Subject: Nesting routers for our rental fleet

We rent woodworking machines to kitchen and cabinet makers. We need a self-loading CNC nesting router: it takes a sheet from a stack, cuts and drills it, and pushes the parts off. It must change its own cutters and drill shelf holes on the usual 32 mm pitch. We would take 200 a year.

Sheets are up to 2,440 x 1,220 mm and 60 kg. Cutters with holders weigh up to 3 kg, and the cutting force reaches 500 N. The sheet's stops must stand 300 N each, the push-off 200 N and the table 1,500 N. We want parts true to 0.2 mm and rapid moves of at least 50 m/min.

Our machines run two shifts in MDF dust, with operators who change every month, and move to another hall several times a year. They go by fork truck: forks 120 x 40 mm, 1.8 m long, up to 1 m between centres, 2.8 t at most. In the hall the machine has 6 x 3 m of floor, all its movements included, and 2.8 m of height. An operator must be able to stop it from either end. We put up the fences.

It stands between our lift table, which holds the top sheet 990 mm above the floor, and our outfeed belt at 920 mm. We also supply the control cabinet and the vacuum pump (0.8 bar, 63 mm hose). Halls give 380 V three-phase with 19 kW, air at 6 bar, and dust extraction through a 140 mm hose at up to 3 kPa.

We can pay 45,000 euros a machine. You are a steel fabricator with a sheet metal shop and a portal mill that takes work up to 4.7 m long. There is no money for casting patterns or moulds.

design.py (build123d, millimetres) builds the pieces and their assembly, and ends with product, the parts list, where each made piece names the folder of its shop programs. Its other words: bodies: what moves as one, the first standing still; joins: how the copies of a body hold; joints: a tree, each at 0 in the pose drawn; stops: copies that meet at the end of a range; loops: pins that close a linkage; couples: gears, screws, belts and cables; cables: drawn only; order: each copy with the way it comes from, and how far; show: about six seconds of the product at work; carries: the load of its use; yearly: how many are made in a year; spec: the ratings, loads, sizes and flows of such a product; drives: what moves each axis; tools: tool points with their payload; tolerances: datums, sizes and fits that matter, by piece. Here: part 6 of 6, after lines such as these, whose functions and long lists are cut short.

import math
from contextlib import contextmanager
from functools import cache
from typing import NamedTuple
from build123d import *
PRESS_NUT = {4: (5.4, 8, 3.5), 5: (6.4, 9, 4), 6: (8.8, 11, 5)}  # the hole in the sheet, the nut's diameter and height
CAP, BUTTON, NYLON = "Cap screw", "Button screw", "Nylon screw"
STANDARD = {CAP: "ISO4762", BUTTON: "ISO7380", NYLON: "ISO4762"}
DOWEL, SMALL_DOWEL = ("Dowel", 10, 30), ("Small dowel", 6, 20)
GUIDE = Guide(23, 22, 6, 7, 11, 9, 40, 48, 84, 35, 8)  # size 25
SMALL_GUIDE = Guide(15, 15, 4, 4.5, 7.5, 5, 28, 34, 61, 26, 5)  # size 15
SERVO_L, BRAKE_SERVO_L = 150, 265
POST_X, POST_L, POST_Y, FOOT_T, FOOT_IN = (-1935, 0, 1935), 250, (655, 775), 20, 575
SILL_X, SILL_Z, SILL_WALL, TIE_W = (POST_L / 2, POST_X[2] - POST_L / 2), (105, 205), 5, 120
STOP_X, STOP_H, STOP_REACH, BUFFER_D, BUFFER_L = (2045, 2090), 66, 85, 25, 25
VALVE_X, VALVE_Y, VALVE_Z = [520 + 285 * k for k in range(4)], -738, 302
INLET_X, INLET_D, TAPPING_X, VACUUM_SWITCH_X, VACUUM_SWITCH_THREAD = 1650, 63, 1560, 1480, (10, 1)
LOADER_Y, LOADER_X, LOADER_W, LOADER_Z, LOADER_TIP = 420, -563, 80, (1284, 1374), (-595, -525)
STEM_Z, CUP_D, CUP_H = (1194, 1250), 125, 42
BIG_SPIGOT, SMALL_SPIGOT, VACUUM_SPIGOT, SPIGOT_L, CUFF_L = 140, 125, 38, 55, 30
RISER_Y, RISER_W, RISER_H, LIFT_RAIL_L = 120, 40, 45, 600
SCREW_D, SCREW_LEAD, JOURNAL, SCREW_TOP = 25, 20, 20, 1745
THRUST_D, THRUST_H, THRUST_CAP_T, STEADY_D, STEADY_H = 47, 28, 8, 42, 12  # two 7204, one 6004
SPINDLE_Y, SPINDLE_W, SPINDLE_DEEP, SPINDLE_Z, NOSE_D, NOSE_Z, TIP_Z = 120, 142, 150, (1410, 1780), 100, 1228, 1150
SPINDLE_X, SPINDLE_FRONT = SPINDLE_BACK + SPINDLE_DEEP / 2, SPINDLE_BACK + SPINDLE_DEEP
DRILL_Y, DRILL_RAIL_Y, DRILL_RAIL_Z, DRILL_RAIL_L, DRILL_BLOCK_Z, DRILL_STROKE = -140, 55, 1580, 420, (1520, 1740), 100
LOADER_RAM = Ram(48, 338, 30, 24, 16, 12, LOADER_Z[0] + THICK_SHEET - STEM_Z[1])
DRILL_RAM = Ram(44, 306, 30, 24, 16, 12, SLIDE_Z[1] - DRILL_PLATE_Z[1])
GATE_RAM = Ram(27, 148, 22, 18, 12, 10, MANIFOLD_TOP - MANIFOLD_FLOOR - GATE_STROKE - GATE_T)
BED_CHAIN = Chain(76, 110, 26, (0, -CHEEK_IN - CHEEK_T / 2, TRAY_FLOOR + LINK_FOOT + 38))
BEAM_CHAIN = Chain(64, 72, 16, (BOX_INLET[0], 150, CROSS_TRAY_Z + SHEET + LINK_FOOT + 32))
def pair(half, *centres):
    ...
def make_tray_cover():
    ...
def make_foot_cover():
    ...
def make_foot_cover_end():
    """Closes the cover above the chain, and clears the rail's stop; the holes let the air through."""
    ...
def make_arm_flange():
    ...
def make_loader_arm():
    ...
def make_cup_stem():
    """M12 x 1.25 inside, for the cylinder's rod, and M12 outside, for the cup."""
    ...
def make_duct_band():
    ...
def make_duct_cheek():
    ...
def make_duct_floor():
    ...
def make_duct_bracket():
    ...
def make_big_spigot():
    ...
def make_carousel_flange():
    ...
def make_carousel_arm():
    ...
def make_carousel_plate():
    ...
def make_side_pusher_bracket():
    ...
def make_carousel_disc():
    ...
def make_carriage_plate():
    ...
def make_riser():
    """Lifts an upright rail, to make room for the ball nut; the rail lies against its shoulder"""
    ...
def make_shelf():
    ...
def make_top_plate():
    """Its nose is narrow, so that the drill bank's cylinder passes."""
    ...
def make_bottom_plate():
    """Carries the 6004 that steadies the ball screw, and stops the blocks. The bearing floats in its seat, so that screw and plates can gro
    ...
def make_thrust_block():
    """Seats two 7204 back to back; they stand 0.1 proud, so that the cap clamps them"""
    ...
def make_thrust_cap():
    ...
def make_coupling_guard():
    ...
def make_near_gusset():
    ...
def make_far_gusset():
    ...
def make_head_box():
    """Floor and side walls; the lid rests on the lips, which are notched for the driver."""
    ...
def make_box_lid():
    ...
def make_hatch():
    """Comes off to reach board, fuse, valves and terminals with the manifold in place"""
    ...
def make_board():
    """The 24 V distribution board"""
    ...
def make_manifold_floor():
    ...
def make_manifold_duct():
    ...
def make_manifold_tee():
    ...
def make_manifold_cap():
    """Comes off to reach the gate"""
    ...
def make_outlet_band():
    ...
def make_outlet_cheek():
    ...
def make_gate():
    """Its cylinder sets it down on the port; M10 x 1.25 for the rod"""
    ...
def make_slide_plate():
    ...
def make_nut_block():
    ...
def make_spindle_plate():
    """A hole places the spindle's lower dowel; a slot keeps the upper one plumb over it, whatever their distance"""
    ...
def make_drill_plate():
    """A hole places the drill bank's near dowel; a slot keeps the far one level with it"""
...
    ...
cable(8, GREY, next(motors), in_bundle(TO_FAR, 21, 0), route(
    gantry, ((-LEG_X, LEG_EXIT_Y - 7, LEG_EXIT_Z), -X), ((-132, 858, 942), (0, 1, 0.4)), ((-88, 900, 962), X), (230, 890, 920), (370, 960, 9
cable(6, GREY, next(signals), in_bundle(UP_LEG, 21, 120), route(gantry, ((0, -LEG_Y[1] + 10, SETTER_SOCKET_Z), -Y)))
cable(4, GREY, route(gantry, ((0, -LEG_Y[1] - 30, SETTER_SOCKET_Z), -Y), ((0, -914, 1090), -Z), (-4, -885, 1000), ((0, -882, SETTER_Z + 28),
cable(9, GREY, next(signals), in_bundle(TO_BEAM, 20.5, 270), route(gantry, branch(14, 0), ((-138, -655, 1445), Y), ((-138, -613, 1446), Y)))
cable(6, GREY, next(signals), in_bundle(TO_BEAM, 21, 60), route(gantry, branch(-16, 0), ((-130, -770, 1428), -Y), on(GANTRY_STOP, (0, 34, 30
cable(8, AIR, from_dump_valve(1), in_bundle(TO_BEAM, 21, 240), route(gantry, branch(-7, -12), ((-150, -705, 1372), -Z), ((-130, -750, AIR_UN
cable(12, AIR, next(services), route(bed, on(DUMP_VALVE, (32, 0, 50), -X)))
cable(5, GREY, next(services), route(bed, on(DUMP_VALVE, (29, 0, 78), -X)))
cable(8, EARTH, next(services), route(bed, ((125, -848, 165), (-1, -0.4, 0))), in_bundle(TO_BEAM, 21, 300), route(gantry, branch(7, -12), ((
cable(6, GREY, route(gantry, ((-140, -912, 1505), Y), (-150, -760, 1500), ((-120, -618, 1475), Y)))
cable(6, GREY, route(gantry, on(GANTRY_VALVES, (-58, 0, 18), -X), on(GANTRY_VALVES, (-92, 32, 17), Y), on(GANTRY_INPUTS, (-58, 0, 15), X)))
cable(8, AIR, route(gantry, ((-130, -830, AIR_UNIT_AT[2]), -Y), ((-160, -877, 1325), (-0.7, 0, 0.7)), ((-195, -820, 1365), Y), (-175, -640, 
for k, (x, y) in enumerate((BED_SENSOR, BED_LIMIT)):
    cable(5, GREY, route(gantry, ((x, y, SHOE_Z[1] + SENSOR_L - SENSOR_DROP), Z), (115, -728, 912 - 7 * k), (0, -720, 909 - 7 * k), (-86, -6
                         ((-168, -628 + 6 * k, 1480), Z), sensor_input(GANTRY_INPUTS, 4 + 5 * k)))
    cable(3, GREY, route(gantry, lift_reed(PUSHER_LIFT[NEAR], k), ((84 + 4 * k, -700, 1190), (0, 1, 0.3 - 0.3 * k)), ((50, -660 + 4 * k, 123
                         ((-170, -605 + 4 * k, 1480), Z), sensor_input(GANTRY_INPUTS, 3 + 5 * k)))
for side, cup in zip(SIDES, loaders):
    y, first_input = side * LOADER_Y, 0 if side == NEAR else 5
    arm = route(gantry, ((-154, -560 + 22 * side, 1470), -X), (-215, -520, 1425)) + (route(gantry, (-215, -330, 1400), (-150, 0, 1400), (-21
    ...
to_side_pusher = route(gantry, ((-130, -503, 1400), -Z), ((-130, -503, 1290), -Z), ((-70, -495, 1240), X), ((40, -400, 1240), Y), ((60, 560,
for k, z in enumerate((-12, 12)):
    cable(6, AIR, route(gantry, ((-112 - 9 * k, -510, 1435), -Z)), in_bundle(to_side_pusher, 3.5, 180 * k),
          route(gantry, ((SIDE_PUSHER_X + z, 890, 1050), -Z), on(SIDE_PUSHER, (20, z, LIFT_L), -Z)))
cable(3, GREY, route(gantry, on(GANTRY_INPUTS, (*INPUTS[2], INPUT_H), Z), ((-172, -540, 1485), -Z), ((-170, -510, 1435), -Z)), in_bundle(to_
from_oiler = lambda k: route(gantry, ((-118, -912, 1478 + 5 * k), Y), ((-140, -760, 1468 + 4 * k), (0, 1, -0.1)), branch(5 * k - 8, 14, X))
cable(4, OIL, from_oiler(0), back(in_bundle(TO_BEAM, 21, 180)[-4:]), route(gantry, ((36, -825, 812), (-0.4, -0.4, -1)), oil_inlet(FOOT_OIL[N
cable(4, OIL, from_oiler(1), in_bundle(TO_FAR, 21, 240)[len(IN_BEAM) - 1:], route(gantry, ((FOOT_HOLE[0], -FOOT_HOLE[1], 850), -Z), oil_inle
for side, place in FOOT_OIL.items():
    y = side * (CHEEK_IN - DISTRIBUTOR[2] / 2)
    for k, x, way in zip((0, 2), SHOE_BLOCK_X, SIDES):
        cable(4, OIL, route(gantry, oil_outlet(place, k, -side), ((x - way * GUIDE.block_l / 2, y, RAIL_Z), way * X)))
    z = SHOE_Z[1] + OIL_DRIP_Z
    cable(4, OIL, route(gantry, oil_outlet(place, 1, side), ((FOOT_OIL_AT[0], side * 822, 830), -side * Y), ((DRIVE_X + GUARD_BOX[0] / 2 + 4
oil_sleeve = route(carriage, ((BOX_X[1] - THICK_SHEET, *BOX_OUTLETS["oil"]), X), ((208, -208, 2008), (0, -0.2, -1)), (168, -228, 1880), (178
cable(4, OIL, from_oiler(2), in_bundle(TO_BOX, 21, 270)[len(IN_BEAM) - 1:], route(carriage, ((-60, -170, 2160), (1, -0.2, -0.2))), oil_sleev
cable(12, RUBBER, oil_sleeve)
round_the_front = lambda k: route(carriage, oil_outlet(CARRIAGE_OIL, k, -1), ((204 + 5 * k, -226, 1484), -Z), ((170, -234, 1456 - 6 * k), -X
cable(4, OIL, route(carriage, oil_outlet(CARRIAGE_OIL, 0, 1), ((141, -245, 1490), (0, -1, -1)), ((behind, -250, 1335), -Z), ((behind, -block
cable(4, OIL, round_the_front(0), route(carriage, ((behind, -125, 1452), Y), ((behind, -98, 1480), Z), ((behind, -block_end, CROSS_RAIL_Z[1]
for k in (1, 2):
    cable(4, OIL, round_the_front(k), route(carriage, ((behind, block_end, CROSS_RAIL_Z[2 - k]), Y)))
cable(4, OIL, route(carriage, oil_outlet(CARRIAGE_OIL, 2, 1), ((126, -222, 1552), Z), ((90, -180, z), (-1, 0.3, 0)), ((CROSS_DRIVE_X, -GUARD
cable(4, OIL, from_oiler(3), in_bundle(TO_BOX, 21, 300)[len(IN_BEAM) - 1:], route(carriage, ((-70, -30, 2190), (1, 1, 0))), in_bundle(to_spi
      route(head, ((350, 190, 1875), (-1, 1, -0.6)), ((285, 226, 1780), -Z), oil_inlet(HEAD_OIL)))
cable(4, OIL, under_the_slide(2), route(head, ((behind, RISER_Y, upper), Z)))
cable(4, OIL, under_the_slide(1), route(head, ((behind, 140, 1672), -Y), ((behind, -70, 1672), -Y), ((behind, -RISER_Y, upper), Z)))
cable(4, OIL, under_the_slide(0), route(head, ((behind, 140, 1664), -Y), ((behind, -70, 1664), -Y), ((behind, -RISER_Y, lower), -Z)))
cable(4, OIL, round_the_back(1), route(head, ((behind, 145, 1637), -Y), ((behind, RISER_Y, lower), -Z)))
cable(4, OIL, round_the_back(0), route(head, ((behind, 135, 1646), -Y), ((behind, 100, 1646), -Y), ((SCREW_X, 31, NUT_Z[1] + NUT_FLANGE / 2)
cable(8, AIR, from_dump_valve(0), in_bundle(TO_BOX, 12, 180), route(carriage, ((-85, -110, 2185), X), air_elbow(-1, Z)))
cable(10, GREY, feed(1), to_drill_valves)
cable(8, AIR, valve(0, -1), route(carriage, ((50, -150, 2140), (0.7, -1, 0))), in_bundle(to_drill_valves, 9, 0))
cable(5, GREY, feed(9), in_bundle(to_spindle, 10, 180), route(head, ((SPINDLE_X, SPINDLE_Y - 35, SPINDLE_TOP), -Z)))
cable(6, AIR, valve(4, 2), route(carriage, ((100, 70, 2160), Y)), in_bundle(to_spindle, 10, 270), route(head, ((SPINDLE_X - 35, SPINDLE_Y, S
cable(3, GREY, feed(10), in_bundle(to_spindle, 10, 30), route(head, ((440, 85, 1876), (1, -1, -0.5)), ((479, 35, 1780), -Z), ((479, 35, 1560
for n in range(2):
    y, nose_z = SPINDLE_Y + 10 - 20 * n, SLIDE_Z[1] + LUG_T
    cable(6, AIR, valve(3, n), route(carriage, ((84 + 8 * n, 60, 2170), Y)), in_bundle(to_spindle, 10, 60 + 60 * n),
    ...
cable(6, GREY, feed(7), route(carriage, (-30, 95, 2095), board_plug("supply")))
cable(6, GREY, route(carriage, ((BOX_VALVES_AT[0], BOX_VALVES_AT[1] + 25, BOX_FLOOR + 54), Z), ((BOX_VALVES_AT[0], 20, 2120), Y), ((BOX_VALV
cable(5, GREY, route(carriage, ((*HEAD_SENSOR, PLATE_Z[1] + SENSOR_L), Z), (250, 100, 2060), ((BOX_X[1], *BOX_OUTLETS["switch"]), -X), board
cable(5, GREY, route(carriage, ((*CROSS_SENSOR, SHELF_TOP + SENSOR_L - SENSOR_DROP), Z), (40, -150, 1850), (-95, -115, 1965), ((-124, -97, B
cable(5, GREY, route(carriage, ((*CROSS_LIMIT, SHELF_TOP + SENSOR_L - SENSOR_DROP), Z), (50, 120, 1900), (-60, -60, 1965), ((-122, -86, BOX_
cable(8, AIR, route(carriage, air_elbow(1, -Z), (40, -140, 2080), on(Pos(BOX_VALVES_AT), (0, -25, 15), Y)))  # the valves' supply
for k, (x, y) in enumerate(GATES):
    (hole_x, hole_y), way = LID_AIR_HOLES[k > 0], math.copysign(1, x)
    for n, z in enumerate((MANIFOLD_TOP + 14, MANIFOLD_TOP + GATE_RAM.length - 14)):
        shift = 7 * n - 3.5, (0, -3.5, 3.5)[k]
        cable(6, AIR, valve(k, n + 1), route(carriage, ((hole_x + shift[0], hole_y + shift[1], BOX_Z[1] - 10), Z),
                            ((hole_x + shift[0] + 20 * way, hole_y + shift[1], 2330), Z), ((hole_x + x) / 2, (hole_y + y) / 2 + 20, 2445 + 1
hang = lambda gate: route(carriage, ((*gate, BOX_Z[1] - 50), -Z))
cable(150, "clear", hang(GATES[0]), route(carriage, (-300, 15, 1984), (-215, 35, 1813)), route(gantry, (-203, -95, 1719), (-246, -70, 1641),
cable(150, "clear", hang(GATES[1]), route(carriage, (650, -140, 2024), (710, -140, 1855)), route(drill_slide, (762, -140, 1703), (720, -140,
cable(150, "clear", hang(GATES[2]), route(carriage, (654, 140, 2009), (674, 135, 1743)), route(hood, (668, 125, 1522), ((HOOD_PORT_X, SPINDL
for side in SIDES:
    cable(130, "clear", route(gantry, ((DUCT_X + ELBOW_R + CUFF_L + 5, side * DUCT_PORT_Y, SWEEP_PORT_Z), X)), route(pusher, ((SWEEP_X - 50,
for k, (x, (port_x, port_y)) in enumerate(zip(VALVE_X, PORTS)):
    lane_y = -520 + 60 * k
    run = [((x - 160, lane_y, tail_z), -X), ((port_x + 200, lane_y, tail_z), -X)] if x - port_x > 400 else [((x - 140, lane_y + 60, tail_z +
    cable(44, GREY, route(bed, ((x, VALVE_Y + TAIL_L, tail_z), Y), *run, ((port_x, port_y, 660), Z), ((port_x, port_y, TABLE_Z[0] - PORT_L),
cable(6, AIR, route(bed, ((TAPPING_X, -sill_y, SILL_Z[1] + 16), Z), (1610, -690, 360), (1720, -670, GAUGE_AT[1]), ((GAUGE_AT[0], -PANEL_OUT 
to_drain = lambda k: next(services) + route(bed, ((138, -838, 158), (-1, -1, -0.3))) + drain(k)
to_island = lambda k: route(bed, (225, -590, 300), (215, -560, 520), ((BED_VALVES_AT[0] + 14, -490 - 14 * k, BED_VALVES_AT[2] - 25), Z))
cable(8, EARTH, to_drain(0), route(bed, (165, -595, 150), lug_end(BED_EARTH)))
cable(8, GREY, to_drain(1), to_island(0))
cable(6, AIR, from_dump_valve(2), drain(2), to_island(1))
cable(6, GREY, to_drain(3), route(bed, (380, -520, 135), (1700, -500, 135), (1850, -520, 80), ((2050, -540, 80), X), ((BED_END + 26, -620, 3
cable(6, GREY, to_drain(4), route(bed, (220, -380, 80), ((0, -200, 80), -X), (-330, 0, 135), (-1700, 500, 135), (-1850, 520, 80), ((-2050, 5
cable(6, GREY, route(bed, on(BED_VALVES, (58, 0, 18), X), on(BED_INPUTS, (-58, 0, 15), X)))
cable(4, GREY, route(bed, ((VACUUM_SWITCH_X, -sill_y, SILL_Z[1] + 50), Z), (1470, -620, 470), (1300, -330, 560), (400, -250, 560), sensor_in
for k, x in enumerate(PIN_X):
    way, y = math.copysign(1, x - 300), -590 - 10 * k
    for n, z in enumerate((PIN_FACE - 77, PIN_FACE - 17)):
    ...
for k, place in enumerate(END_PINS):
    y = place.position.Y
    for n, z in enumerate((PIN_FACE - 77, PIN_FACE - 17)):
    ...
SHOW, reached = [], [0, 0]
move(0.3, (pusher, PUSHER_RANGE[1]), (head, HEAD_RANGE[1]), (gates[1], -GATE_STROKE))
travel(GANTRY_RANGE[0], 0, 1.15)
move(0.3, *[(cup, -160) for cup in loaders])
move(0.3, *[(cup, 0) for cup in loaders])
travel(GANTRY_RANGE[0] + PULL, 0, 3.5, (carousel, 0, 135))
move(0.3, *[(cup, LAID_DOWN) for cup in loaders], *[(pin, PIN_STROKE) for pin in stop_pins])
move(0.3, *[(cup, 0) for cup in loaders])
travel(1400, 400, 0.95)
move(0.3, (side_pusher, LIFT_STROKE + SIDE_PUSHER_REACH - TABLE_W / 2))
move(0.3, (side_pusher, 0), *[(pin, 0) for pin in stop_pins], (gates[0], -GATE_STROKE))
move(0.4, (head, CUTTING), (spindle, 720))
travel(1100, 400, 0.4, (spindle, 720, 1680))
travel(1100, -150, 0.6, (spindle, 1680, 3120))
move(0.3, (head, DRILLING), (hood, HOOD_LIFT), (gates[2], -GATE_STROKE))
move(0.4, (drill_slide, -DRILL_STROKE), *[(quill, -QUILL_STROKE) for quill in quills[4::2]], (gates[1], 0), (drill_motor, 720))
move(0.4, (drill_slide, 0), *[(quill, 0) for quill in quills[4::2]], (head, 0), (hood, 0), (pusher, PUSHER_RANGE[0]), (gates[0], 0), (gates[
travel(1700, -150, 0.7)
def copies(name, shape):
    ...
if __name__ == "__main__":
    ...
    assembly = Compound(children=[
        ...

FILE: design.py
        *copies("Duct floor", make_duct_floor()),  # Duct floor
        *copies("Duct band", make_duct_band()),  # Duct band
        *copies("Duct cheek", make_duct_cheek()),  # Duct cheek
        *copies("Big spigot", make_big_spigot()),  # Big spigot
        *copies("Elbow", make_elbow()),  # Elbow
        *copies("Duct bracket", make_duct_bracket()),  # Duct bracket
        *copies("Arm flange", make_arm_flange()),  # Arm flange
        *copies("Big cuff", make_hose_cuff(BIG_SPIGOT)),  # Big cuff
        *copies("Loader arm", make_loader_arm()),  # Loader arm
        *copies("Loader cylinder", make_ram(LOADER_RAM, "Loader cylinder")),  # Loader cylinder
        *copies("Loader rod", make_rod(LOADER_RAM, "Loader rod", LOADER_ROD_TOP)),  # Loader rod
        *copies("Loader nut", make_nut(LOADER_RAM.nose, 41, 10)),  # Loader nut
        *copies("Cup stem", make_cup_stem()),  # Cup stem
        *copies("Suction cup", make_suction_cup()),  # Suction cup
        *copies("Stroke nut", ring(LOADER_RAM.rod, 30, (0, STROKE_NUT_L))),  # Stroke nut
        *copies("Carousel flange", make_carousel_flange()),  # Carousel flange
        *copies("Carousel arm", make_carousel_arm()),  # Carousel arm
        *copies("Carousel plate", make_carousel_plate()),  # Carousel plate
        *copies("Side pusher bracket", make_side_pusher_bracket()),  # Side pusher bracket
        *copies("Indexer", make_indexer()),  # Indexer
        *copies("Indexer table", make_indexer_table()),  # Indexer table
        *copies("Carousel disc", make_carousel_disc()),  # Carousel disc
        *copies("Tool fork", make_tool_fork()),  # Tool fork
        *copies("Carriage plate", make_carriage_plate()),  # Carriage plate
        *copies("Shelf", make_shelf()),  # Shelf
        *copies("Near gusset", make_near_gusset()),  # Near gusset
        *copies("Far gusset", make_far_gusset()),  # Far gusset
        *copies("Riser", make_riser()),  # Riser
        *copies("Upright rail", make_rail(GUIDE, LIFT_RAIL_L)),  # Upright rail
        *copies("Ball screw", make_ball_screw()),  # Ball screw
        *copies("Ball nut", make_ball_nut()),  # Ball nut
        *copies("Nut block", make_nut_block()),  # Nut block
        *copies("Thrust block", make_thrust_block()),  # Thrust block
        *copies("Thrust outer ring", ring(32.6, THRUST_D, (0, THRUST_H / 2))),  # Thrust outer ring
        *copies("Thrust inner ring", ring(JOURNAL, 32.4, (0, THRUST_H / 2))),  # Thrust inner ring
        *copies("Bearing nut", ring(JOURNAL, 32, (0, LOCK_NUT_H))),  # Bearing nut
        *copies("Thrust cap", make_thrust_cap()),  # Thrust cap
        *copies("Bottom plate", make_bottom_plate()),  # Bottom plate
        *copies("Steady outer ring", ring(27.2, STEADY_D, (0, STEADY_H))),  # Steady outer ring
        *copies("Steady inner ring", ring(JOURNAL, 27, (0, STEADY_H))),  # Steady inner ring
        *copies("Coupling", make_coupling()),  # Coupling
        *copies("Top plate", make_top_plate()),  # Top plate
        *copies("Brake servo", make_servo(BRAKE_SERVO_L)),  # Brake servo
        *copies("Brake servo rotor", make_servo_rotor()),  # Brake servo rotor
        *copies("Coupling guard", make_coupling_guard()),  # Coupling guard
        *copies("Slide plate", make_slide_plate()),  # Slide plate
        *copies("Spindle plate", make_spindle_plate()),  # Spindle plate
        *copies("Spindle", make_spindle()),  # Spindle
        *copies("Spindle rotor", make_spindle_rotor()),  # Spindle rotor
        *copies("Spindle hood band", make_spindle_hood_band()),  # Spindle hood band
        *copies("Spindle hood cheek", make_spindle_hood_cheek()),  # Spindle hood cheek
        *copies("Spindle hood chin", make_spindle_hood_chin()),  # Spindle hood chin
        *copies("Hood spigot", make_hood_spigot()),  # Hood spigot
        *copies("Brush", make_brush()),  # Brush
        *copies("Tool holder", make_tool_holder()),  # Tool holder
        *copies("Cutter", make_cutter()),  # Cutter
        *copies("Drill rail", make_rail(SMALL_GUIDE, DRILL_RAIL_L)),  # Drill rail
        *copies("Small block", make_block(SMALL_GUIDE, "Small block")),  # Small block
        *copies("Drill stop", make_drill_stop()),  # Drill stop
        *copies("Drill plate", make_drill_plate()),  # Drill plate
        *copies("Drill lug", make_drill_lug()),  # Drill lug
        *copies("Ram plate", make_ram_plate()),  # Ram plate
        *copies("Drill cylinder", make_ram(DRILL_RAM, "Drill cylinder")),  # Drill cylinder
        *copies("Drill rod", make_rod(DRILL_RAM, "Drill rod", DRILL_RAM.length - 11)),  # Drill rod
        *copies("Drill bank", make_drill_bank()),  # Drill bank
        *copies("Drill rotor", make_drill_rotor()),  # Drill rotor
        *copies("Drill gear", make_drill_gear()),  # Drill gear
        *copies("Drill", make_drill()),  # Drill
        *copies("Drill cowl", make_drill_cowl()),  # Drill cowl
        *copies("Valve cover", make_valve_cover()),  # Valve cover
        *copies("Drill hood band", make_drill_hood_band()),  # Drill hood band
        *copies("Wedge back", make_wedge_back()),  # Wedge back
        *copies("Wedge band", make_wedge_band()),  # Wedge band
        *copies("Drill hood cheek", make_drill_hood_cheek()),  # Drill hood cheek
        *copies("Wedge cheek", make_wedge_cheek()),  # Wedge cheek
        *copies("Head box", make_head_box()),  # Head box
        *copies("Inlet grommet", make_grommet(*GROMMETS["Inlet grommet"])),  # Inlet grommet
        *copies("Board post", make_board_post()),  # Board post
        *copies("Board", make_board()),  # Board
        *copies("Regulator", make_regulator()),  # Regulator
        *copies("Regulator gauge", make_regulator_gauge()),  # Regulator gauge
        *copies("Grommet", make_grommet(*GROMMETS["Grommet"])),  # Grommet
        *copies("Box lid", make_box_lid()),  # Box lid
        *copies("Press nut M6", make_press_nut(6)),  # Press nut M6
        *copies("Hatch", make_hatch()),  # Hatch
        *copies("Manifold floor", make_manifold_floor()),  # Manifold floor
        *copies("Manifold duct", make_manifold_duct()),  # Manifold duct
        *copies("Manifold tee", make_manifold_tee()),  # Manifold tee
        *copies("Outlet band", make_outlet_band()),  # Outlet band
        *copies("Outlet cheek", make_outlet_cheek()),  # Outlet cheek
        *copies("Gate cylinder", make_ram(GATE_RAM, "Gate cylinder")),  # Gate cylinder
        *copies("Gate rod", make_rod(GATE_RAM, "Gate rod", GATE_RAM.length - 11)),  # Gate rod
        *copies("Gate nut", make_nut(GATE_RAM.nose, 32, 8)),  # Gate nut
        *copies("Gate", make_gate()),  # Gate
        *copies("Manifold cap", make_manifold_cap()),  # Manifold cap
        *copies("Bed chain foot", make_chain_foot(BED_CHAIN)),  # Bed chain foot
        *copies("Bed chain link", make_chain_link(BED_CHAIN)),  # Bed chain link
        *copies("Beam chain foot", make_chain_foot(BEAM_CHAIN)),  # Beam chain foot
        *copies("Beam chain link", make_chain_link(BEAM_CHAIN)),  # Beam chain link
        *copies("Tray cover", make_tray_cover()),  # Tray cover
        *copies("Foot cover", make_foot_cover()),  # Foot cover
        *copies("Foot cover end", make_foot_cover_end()),  # Foot cover end
        *copies("Cabinet plug", make_cabinet_plug()),  # Cabinet plug
        *copies("Service plug", make_cabinet_plug()),  # Service plug
        *copies("Button screw M4x8", make_screw(BUTTON, 4, 8)),  # Button screw M4x8
        *copies("Button screw M4x14", make_screw(BUTTON, 4, 14)),  # Button screw M4x14
        *copies("Button screw M5x8", make_screw(BUTTON, 5, 8)),  # Button screw M5x8
        *copies("Button screw M5x10", make_screw(BUTTON, 5, 10)),  # Button screw M5x10
        *copies("Button screw M5x14", make_screw(BUTTON, 5, 14)),  # Button screw M5x14
        *copies("Button screw M5x20", make_screw(BUTTON, 5, 20)),  # Button screw M5x20
        *copies("Button screw M5x25", make_screw(BUTTON, 5, 25)),  # Button screw M5x25
        *copies("Button screw M5x50", make_screw(BUTTON, 5, 50)),  # Button screw M5x50
        *copies("Button screw M6x10", make_screw(BUTTON, 6, 10)),  # Button screw M6x10
        *copies("Button screw M6x20", make_screw(BUTTON, 6, 20)),  # Button screw M6x20
        *copies("Cap screw M3x8", make_screw(CAP, 3, 8)),  # Cap screw M3x8
        *copies("Cap screw M4x14", make_screw(CAP, 4, 14)),  # Cap screw M4x14
        *copies("Cap screw M4x20", make_screw(CAP, 4, 20)),  # Cap screw M4x20
        *copies("Cap screw M4x30", make_screw(CAP, 4, 30)),  # Cap screw M4x30
        *copies("Cap screw M5x14", make_screw(CAP, 5, 14)),  # Cap screw M5x14
        *copies("Cap screw M5x16", make_screw(CAP, 5, 16)),  # Cap screw M5x16
        *copies("Cap screw M5x20", make_screw(CAP, 5, 20)),  # Cap screw M5x20
        *copies("Cap screw M5x30", make_screw(CAP, 5, 30)),  # Cap screw M5x30
        *copies("Cap screw M6x10", make_screw(CAP, 6, 10)),  # Cap screw M6x10
        *copies("Cap screw M6x12", make_screw(CAP, 6, 12)),  # Cap screw M6x12
        *copies("Cap screw M6x14", make_screw(CAP, 6, 14)),  # Cap screw M6x14
        *copies("Cap screw M6x16", make_screw(CAP, 6, 16)),  # Cap screw M6x16
        *copies("Cap screw M6x20", make_screw(CAP, 6, 20)),  # Cap screw M6x20
        *copies("Cap screw M6x25", make_screw(CAP, 6, 25)),  # Cap screw M6x25
        *copies("Cap screw M6x30", make_screw(CAP, 6, 30)),  # Cap screw M6x30
        *copies("Cap screw M6x35", make_screw(CAP, 6, 35)),  # Cap screw M6x35
        *copies("Cap screw M6x45", make_screw(CAP, 6, 45)),  # Cap screw M6x45
        *copies("Cap screw M6x50", make_screw(CAP, 6, 50)),  # Cap screw M6x50
        *copies("Cap screw M6x60", make_screw(CAP, 6, 60)),  # Cap screw M6x60
        *copies("Cap screw M6x70", make_screw(CAP, 6, 70)),  # Cap screw M6x70
        *copies("Cap screw M8x10", make_screw(CAP, 8, 10)),  # Cap screw M8x10
        *copies("Cap screw M8x12", make_screw(CAP, 8, 12)),  # Cap screw M8x12
        *copies("Cap screw M8x16", make_screw(CAP, 8, 16)),  # Cap screw M8x16
        *copies("Cap screw M8x20", make_screw(CAP, 8, 20)),  # Cap screw M8x20
        *copies("Cap screw M8x25", make_screw(CAP, 8, 25)),  # Cap screw M8x25
        *copies("Cap screw M8x30", make_screw(CAP, 8, 30)),  # Cap screw M8x30
        *copies("Cap screw M8x35", make_screw(CAP, 8, 35)),  # Cap screw M8x35
        *copies("Cap screw M8x80", make_screw(CAP, 8, 80)),  # Cap screw M8x80
        *copies("Cap screw M12x45", make_screw(CAP, 12, 45)),  # Cap screw M12x45
        *copies("Nylon screw M6x16", make_screw(NYLON, 6, 16)),  # Nylon screw M6x16
    ])


# ---------------------------------------------------------------- Product

WHITE, GREEN, YELLOW, BLACK = "#f0f3f2 paint", "#2fcf96 paint", "#f6bf1e paint", "#1e1f22 paint"
STEEL, SHEET_STEEL, ALUMINIUM = "mild steel S235", "steel DC01", "aluminium 6061-T6"
MADE = [
    (STEEL, WHITE, "Foot plate, Corner post, Middle post, Sill, Vacuum header, Header cap, Tie, Fork pocket, Panel batten, Tray bracket, Vacuum inlet, Near side beam, Far side beam, "
     "Side beam cap, End beam, Cross member, Rail seat, Beam rail seat, Rack seat, Near edge bearer, Far edge bearer, Table bearer, Table end plate, Pin pad, Deck rib, Hopper arm, "
     "Shoe, Cheek, Near leg, Far leg, Leg gusset, Leg top, Beam, Diaphragm, Beam cap, Beam pad, Setting bar, Pusher tube, Pusher cap, Pusher arm, "
     "Arm flange, Loader arm, Carousel flange, Carousel arm, Carousel plate, Side pusher bracket, Hopper spigot, Big spigot"),
    (SHEET_STEEL, WHITE, "Hopper cheek, Hopper belly, Hand cover, Manifold floor, Manifold duct, Manifold tee, Manifold cap, Outlet band, Outlet cheek"),
    (SHEET_STEEL, GREEN, "Side panel, Valve panel, Joint strip, End panel, Deck cover, Wheel track, Wheel tray, Chain tray, Terminal tray, Gland plate, Tray cover, "
     "Cross tray, Setter holder, Foot cover, Foot cover end, Sweep back, Sweep band, Sweep front, Duct floor, Duct band, Duct cheek, Head box, Box lid, Hatch, "
     "Valve cover, Spindle hood band, Spindle hood chin, Spindle hood cheek, Drill hood band, Drill hood cheek, Wedge back, Wedge band, Wedge cheek"),
    (STEEL, GREEN, "Pin bracket, Duct bracket, Small spigot, Hood spigot"),
    (SHEET_STEEL, YELLOW, "Valve disc, Rail guard, Rack guard"),
    (SHEET_STEEL, "#55585c paint", "Pinion guard, Coupling guard, Lip strip"),
    (SHEET_STEEL, "zinc steel", "Comb shim, Thin comb shim"),
    (STEEL, YELLOW, "Rail stop, Beam stop"),
    (STEEL, BLACK, "Stack post"),
    ("free-cutting steel 11SMnPb30", "zinc steel", "Stop pin, Cup stem"),
    (ALUMINIUM, "#2b2c30 paint", "Carriage plate, Riser, Shelf, Top plate, Thrust block, Thrust cap"),
    (ALUMINIUM, "aluminium", "Bottom plate, Slide plate, Nut block, Spindle plate, Drill plate, Drill lug, Drill stop, Ram plate, Carousel disc, Gate"),
    (ALUMINIUM, WHITE, "Near gusset, Far gusset"),
    ("phenolic laminate", "#2e2f36 plastic", "Grid table, Comb plate"),
    ("MDF", "maple", "Spoilboard"),
    ("acetal (POM)", "black plastic", "Wheel, Wiper"),
    ("rubber NBR", "black rubber", "Wiper lip"),
    ("FR4", "green plastic", "Board"),
]
# The racks and the bed's rails are butted together from stock lengths; each is drawn as one
RAIL_SET, SMALL_RAIL_SET, RACK_SET = "profile rail guide, size 25", "profile rail guide, size 15", "helical rack and pinion set, module 2, induction hardened"
GEARBOX, SERVO = "planetary gearbox 115, 10:1", "servo motor 130, 220 V 850 W 5.4 Nm, absolute encoder"
BRAKE_SERVO = "servo motor 130, 220 V 1300 W 8.3 Nm, absolute encoder, 24 V brake"
SPINDLE, DRILL_BANK = "air-cooled tool-changing spindle motor 380 V 9 kW 24000 rpm, ISO 30 with drawbar clamp", "drill bank, nine spindles that advance singly, gearbox and motor 380 V 1.7 kW"
BALL_SCREW, INDEXER_UNIT, BALL_VALVE = "ball screw 25 x 20 with flanged nut", "rotary servo actuator 220 V 200 W, 20 Nm", "ball valve G1 1/4"
LIFT, STOP_RAM = "guided air cylinder 32 x 100, with end lock and reed switches", "stopper air cylinder 32 x 50, rod 20 for side loads, with reed switch"
LOADER, DRILL_LIFT = "through-rod air cylinder 40 x 225, with reed switch", "round air cylinder 40 x 200, with end lock and reed switches"
THRUST = "angular contact ball bearing 7204"
BOUGHT = {  # name: what is bought, material, finish, grams
    "Bed rail": (RAIL_SET, "steel", "steel", 13000), "Beam rail": (RAIL_SET, "steel", "steel", 6500), "Upright rail": (RAIL_SET, "steel", "steel", 1900),
    "Block": (RAIL_SET, "steel", "steel", 510), "Drill rail": (SMALL_RAIL_SET, "steel", "steel", 610), "Small block": (SMALL_RAIL_SET, "steel", "steel", 180),
    "Rail cap": ("rail screw cap C6", "PA6", "#1faa6e plastic", 0.2),
    "Bed rack": (RACK_SET, "steel", "blackened steel", 15400), "Beam rack": (RACK_SET, "steel", "blackened steel", 7700), "Pinion": (RACK_SET, "steel", "blackened steel", 750),
    "Gearbox": (GEARBOX, "steel", BLACK, 5500), "Gearbox shaft": (GEARBOX, "steel", "steel", 750), "Gearbox hub": (GEARBOX, "steel", "steel", 400),
    "Motor adapter": ("motor adapter, 115 to 130 flange", "aluminium", BLACK, 1150),
    "Servo": (SERVO, "aluminium", BLACK, 5050), "Servo rotor": (SERVO, "steel", "steel", 450),
    "Brake servo": (BRAKE_SERVO, "aluminium", BLACK, 8550), "Brake servo rotor": (BRAKE_SERVO, "steel", "steel", 450),
    "Ball screw": (BALL_SCREW, "steel", "steel", 2000), "Ball nut": (BALL_SCREW, "steel", "steel", 600),
    "Thrust outer ring": (THRUST, "steel", "steel", 70), "Thrust inner ring": (THRUST, "steel", "steel", 40),
    "Bearing nut": ("bearing lock nut M20 x 1", "steel", "steel", 30), "Coupling": ("disc coupling 50, bores 17 and 22", "aluminium", "aluminium", 190),
    "Spindle": (SPINDLE, "aluminium", "aluminium", 23000), "Spindle rotor": (SPINDLE, "steel", "steel", 6000),
    "Tool holder": ("tool holder ISO 30 with ER32 collet clamp", "steel", "steel", 600), "Cutter": ("carbide router cutter 12", "steel", "steel", 45),
    "Drill bank": (DRILL_BANK, "aluminium", "aluminium", 24000), "Drill cowl": (DRILL_BANK, "steel", BLACK, 300),
    "Drill rotor": (DRILL_BANK, "steel", "steel", 930), "Drill gear": (DRILL_BANK, "steel", "steel", 150), "Drill": (DRILL_BANK, "steel", "steel", 400),
    "Brush": ("strip brush skirt 260 x 196 x 82", "PA6", "black plastic", 350),
    "Indexer": (INDEXER_UNIT, "aluminium", BLACK, 4200), "Indexer table": (INDEXER_UNIT, "steel", "steel", 1200), "Tool fork": ("tool fork ISO 30", "acetal (POM)", "white plastic", 40),
    "Lift cylinder": (LIFT, "aluminium", "aluminium", 1900), "Lift plate": (LIFT, "steel", "steel", 1000),
    "Stop cylinder": (STOP_RAM, "aluminium", "aluminium", 330), "Stop rod": (STOP_RAM, "steel", "steel", 220),
    "Loader cylinder": (LOADER, "aluminium", "aluminium", 900), "Loader rod": (LOADER, "steel", "chrome", 1000),
    "Stroke nut": ("stroke adjusting nut M16 x 1.5", "steel", "blackened steel", 290), "Loader nut": ("nose nut M30 x 1.5", "steel", "zinc steel", 60),
    "Suction cup": ("suction cup 125, M12, with ejector and vacuum switch", "rubber NBR", "#4c5f7a plastic", 260),
    "Drill cylinder": (DRILL_LIFT, "aluminium", "aluminium", 750), "Drill rod": (DRILL_LIFT, "steel", "chrome", 550),
    "Gate cylinder": ("round air cylinder 25 x 80", "aluminium", "aluminium", 170), "Gate rod": ("round air cylinder 25 x 80", "steel", "chrome", 160),
    "Gate nut": ("nose nut M22 x 1.5", "steel", "zinc steel", 30),
    "Zone valve": (BALL_VALVE, "brass", "blackened steel", 620), "Valve ball": (BALL_VALVE, "brass", "chrome", 190), "Valve lever": ("ball valve lever 130", "PA6", "#2465d8 plastic", 35),
    "Weld nipple": ("welding nipple R1 1/4", STEEL, WHITE, 320), "Hose tail": ("elbow hose tail G1 1/4 x 38", "brass", "brass", 380),
    "Port flange": ("flanged hose spigot 38", "PVC", "grey plastic", 60), "Gasket": ("foam sealing cord 6 x 7", "foam", "black rubber", 40),
    "O-ring": (f"O-ring {O_RING_D} x {O_RING_CORD} NBR", "rubber NBR", "black rubber", 1), "Vacuum cuff": ("hose cuff 38 with band clamp", "stainless steel", "#dcdcd8 paint", 25),
    "Vacuum gauge": ("vacuum gauge 63, front flange", "stainless steel", "#dfe3e8 paint", 180), "Gauge fitting": ("push-in fitting M6 x 6", "brass", "brass", 10),
    "Elbow": ("pressed duct bend 125, 90 degrees", STEEL, GREEN, 1200),
    "Big cuff": ("hose cuff 140 with band clamp", "stainless steel", "#dcdcd8 paint", 90), "Small cuff": ("hose cuff 125 with band clamp", "stainless steel", "#dcdcd8 paint", 80),
    "Valve island": ("valve manifold, five 5/2 solenoid valves 24 V 3 W", "aluminium", "aluminium", 900),
    "Regulator": ("air regulator G1/4 with gauge", "aluminium", BLACK, 190), "Regulator gauge": ("air regulator G1/4 with gauge", "steel", "white plastic", 50),
    "Oiler": ("timed oil pump 24 V 20 W, 1.5 l", "aluminium", "#3a3b40 paint", 1500), "Oil tank": ("timed oil pump 24 V 20 W, 1.5 l", "PC", "clear", 250),
    "Air unit": ("filter, regulator and lubricator R1/2", "aluminium", "#8b8f94 paint", 900),
    "Terminal block": ("24 two-level rail terminals, 48 ways, with an earth foot", "PA6", "grey plastic", 300),
    "Sensor box": ("sensor distribution box 24 V, ten M8 sockets, IP67", "PA6", "black plastic", 140),
    "Dump valve": ("soft-start dump valve G3/8, 24 V 3 W, with pressure switch", "aluminium", "aluminium", 480),
    "Vacuum switch": ("vacuum switch M10 x 1, 24 V", "brass", "brass", 110),
    "Oil distributor": ("metering oil distributor, six outlets, the spare ones plugged", "aluminium", "aluminium", 90),
    "Castor": ("fixed castor 40", "steel", BLACK, 90), "Castor wheel": ("fixed castor 40", "steel", "steel", 160),
    "Conduit gland": ("conduit gland M40 x 1.5", "PA6", "black plastic", 45), "Gland nut": ("gland nut M40 x 1.5", "PA6", "black plastic", 8),
    **{name: (f"rubber grommet for a hole of {hole}, wall {wall}", "rubber", "black rubber", hole * (wall + 6) // 50) for name, (hole, wall) in GROMMETS.items()},
    "Earth lug": ("earth ring terminal M6, 16 mm2", "copper", "zinc steel", 8), "Buffer": (f"rubber buffer {BUFFER_D} x {BUFFER_L}, M6", "rubber", "black rubber", 25),
    "Home switch": ("inductive proximity switch M12, 24 V PNP, 4 mm on all metals", "brass", "chrome", 45),
    "Limit switch": ("inductive proximity switch M12, 24 V PNP normally closed, 4 mm on all metals", "brass", "chrome", 45),
    "Stop box": ("emergency stop station, two NC contacts", "PC", "yellow plastic", 150), "Stop button": ("emergency stop station, two NC contacts", "PC", "red plastic", 20),
    "Tool setter": ("tool length setter 24 V, with a 200 N magnet in its base", "steel", "steel", 600), "Setter socket": ("panel socket M16, 4 pins", "brass", "brass", 30),
    "Cabinet plug": ("modular industrial plug, keyed, 500 V 35 A, with screen clamps", "aluminium", "#55585c paint", 380),
    "Service plug": ("modular industrial plug, keyed, 24 V, with an air coupling", "aluminium", "#55585c paint", 380),
    "Lashing eye": ("eye bolt DIN580 M12", "steel", WHITE, 170), "Lock bolt": ("hexagon bolt M16 x 180, class 8.8, threaded for 44", "steel", "zinc steel", 320), "Board post": ("hexagon spacer M3 x 10, male and female", "brass", "brass", 2),
    "Spacer": ("spacer sleeve 10 x 5.3 x 38", "steel", "zinc steel", 17), "Wheel sleeve": ("spacer sleeve 8 x 6.2 x 34", "steel", "zinc steel", 5),
    **{f"Press nut M{d}": (f"press nut M{d} for sheet from 2 mm", "steel", "zinc steel", d - 3) for d in PRESS_NUT},
    "Bed chain link": ("energy chain 66 x 94, R190", "PA6-GF30", "#26262b plastic", 190), "Bed chain foot": ("mounting foot for energy chain 66 x 94", "PA6-GF30", "#26262b plastic", 55),
    "Beam chain link": ("energy chain 54 x 56, R190", "PA6-GF30", "#26262b plastic", 130), "Beam chain foot": ("mounting foot for energy chain 54 x 56", "PA6-GF30", "#26262b plastic", 36),
}
STANDARD_PARTS = {"Levelling bolt": "ISO4017 M16x50", "M16 nut": "ISO4032 M16", "M12 nut": "ISO4032 M12", "Axle nut": "ISO7040 M6", "Lever nut": "ISO7040 M6",
                  "Switch nut": "ISO4035 M12x1", "Bracket nut": "ISO7040 M6", "Steady outer ring": "BEARING 6004", "Steady inner ring": "BEARING 6004",
                  **{name: f"ISO2338 {d}x{length}" for name, d, length in (DOWEL, SMALL_DOWEL)}}
PIECES = {
    **{name: {"folder": name.lower().replace(" ", "_"), "material": material, "finish": finish, **({"threads": THREADS[name]} if name in THREADS else {})}
       for material, finish, names in MADE for name in names.split(", ")},
    **{name: {"bought": bought, "material": material, "finish": finish, "grams": grams, **({"threads": THREADS[name]} if name in THREADS else {})}
       for name, (bought, material, finish, grams) in BOUGHT.items()},
    **{name: {"bought": bought} for name, bought in STANDARD_PARTS.items()},
    **{name: {"bought": f"{STANDARD[kind]} M{d}x{length}", **({"material": "PA6", "finish": "white plastic"} if kind == NYLON else {"finish": "blackened steel"})}
       for name, (kind, d, length) in SCREW_SIZES.items()},
}

product = {
    "name": "Self-loading CNC nesting router",
    "yearly": 200,
    "pieces": PIECES,
    "bodies": BODIES,
    "joins": JOINS,
    "joints": JOINTS,
    "stops": STOPS,
    "couples": COUPLES,
    "loops": LOOPS,
    "drives": DRIVES,
    "tools": [{"on": "Cutter-1", "at": head.point((SPINDLE_X, SPINDLE_Y, TIP_Z)), "payload_kg": 3},
              *[{"on": f"Suction cup-{k + 1}", "at": gantry.point((LOADER_X, y, STEM_Z[0] - CUP_H)), "payload_kg": 30} for k, y in enumerate(pair(LOADER_Y))]],
    "carries": [{"on": ["Spoilboard-1"], "newtons": 1500}],
    # These pairs are screwed together and set true; then their dowel holes are reamed through both, and they stay a pair
    "tolerances": {"together": [["Carriage plate", "Riser"], ["Slide plate", "Spindle plate"]]},

    # Supply rails in the cabinet; each branch has its own breaker or fuse, and each motor and encoder cable runs unbroken from the cabinet's plugs:
    #   380 V 3~ 40 A feeds the inverter (25 A breaker; spindle 20 A, 4 x 4 mm2), the drill contactor (motor protective breaker set to 4 A, 4 x 1.5 mm2)
    #   and a transformer (16 A breaker).
    #   220 V 3~ 20 A from the transformer feeds five servo drives: near, far and carriage (7 A, 17 A peak) and head (11 A, 28 A peak), all by orange 4 x 1.5 mm2, and carousel (2 A, grey hybrid).
    #   5 V 0.2 A from each drive feeds its motor's encoder (green, screened pairs).
    #   24 V 10 A from a supply unit feeds, through fuses: the brake (2 A; two more cores in the head's orange cable, switched by its drive), the head (4 A; 34 cores, grey:
    #   board, spindle fan, the drills' nine valves), the gantry (2 A; 18 cores: valves, oiler), the bed (1 A; 18 cores: valves, dump valve) and all switches and the setter (1 A).
    # Inputs of the controller, by those grey cables:
    #   head box: home of carriage and head (by way of the board), the carriage's limit, tool clamped, tool released, spindle too hot, hood up, drill slide up and down;
    #   gantry's sensor box: home, limit, pusher up and down, side pusher back, each cup up, each cup's vacuum; the tool setter has its own cable;
    #   bed's sensor box: each stop pin down, the table's vacuum; dump valve: air pressure.
    # No axis runs without air pressure or with a cylinder out of its place, and the spindle not without tool clamp and vacuum.
    # The two channels of the three stop buttons (grey) open the safety relay. It vents the air, has the drives brake at full torque (35 mm from 1 m/s), and 0.5 s later
    # drops the contactors of drives, inverter and drill motor, which sets the brake. A limit switch brakes its drives in the same way.
    # Every motor cable has an earth core; bed and beam have their own earth wires (16 mm2), and the head box is earthed by its terminals' rail.
    # Air at 6 bar comes in the third conduit to the dump valve. Valves on the bed: stop pins. On the gantry: cups, ejectors, pusher, side pusher.
    # In the head box: drawbar, spindle hood, drill slide together with its gate, spindle gate, sweeping gate. Without air, end locks hold pusher, hood and drill slide up.
    "cables": CABLES,
    "order": ORDER,
    "show": SHOW,
    "spec": {
        "grams": 2440000,
        "volts": 380,
        "watts": 19000,
        "loads": [{"on": "Cutter-1", "newtons": 500, "way": [1, 0, 0]}, {"on": "Stop pin-1", "newtons": 300, "way": [0, -1, 0]}, {"on": "Wiper-1", "newtons": 200, "way": [-1, 0, 0]}],
        "flows": [{"of": "air", "bar": 0.8, "bore": 28,  # the last zone, to the pump's hose; the 0.8 bar are a vacuum
                   "in": [VALVE_X[-1], VALVE_Y + TAIL_L - 5, tail_z], "out": [INLET_X, 60 - POST_Y[0], sum(SILL_Z) / 2],
                   "open": {zone.name: 90 * (zone is not zones[-1]) for zone in zones}, "shut": {zone.name: 90 for zone in zones}}],
    },
}
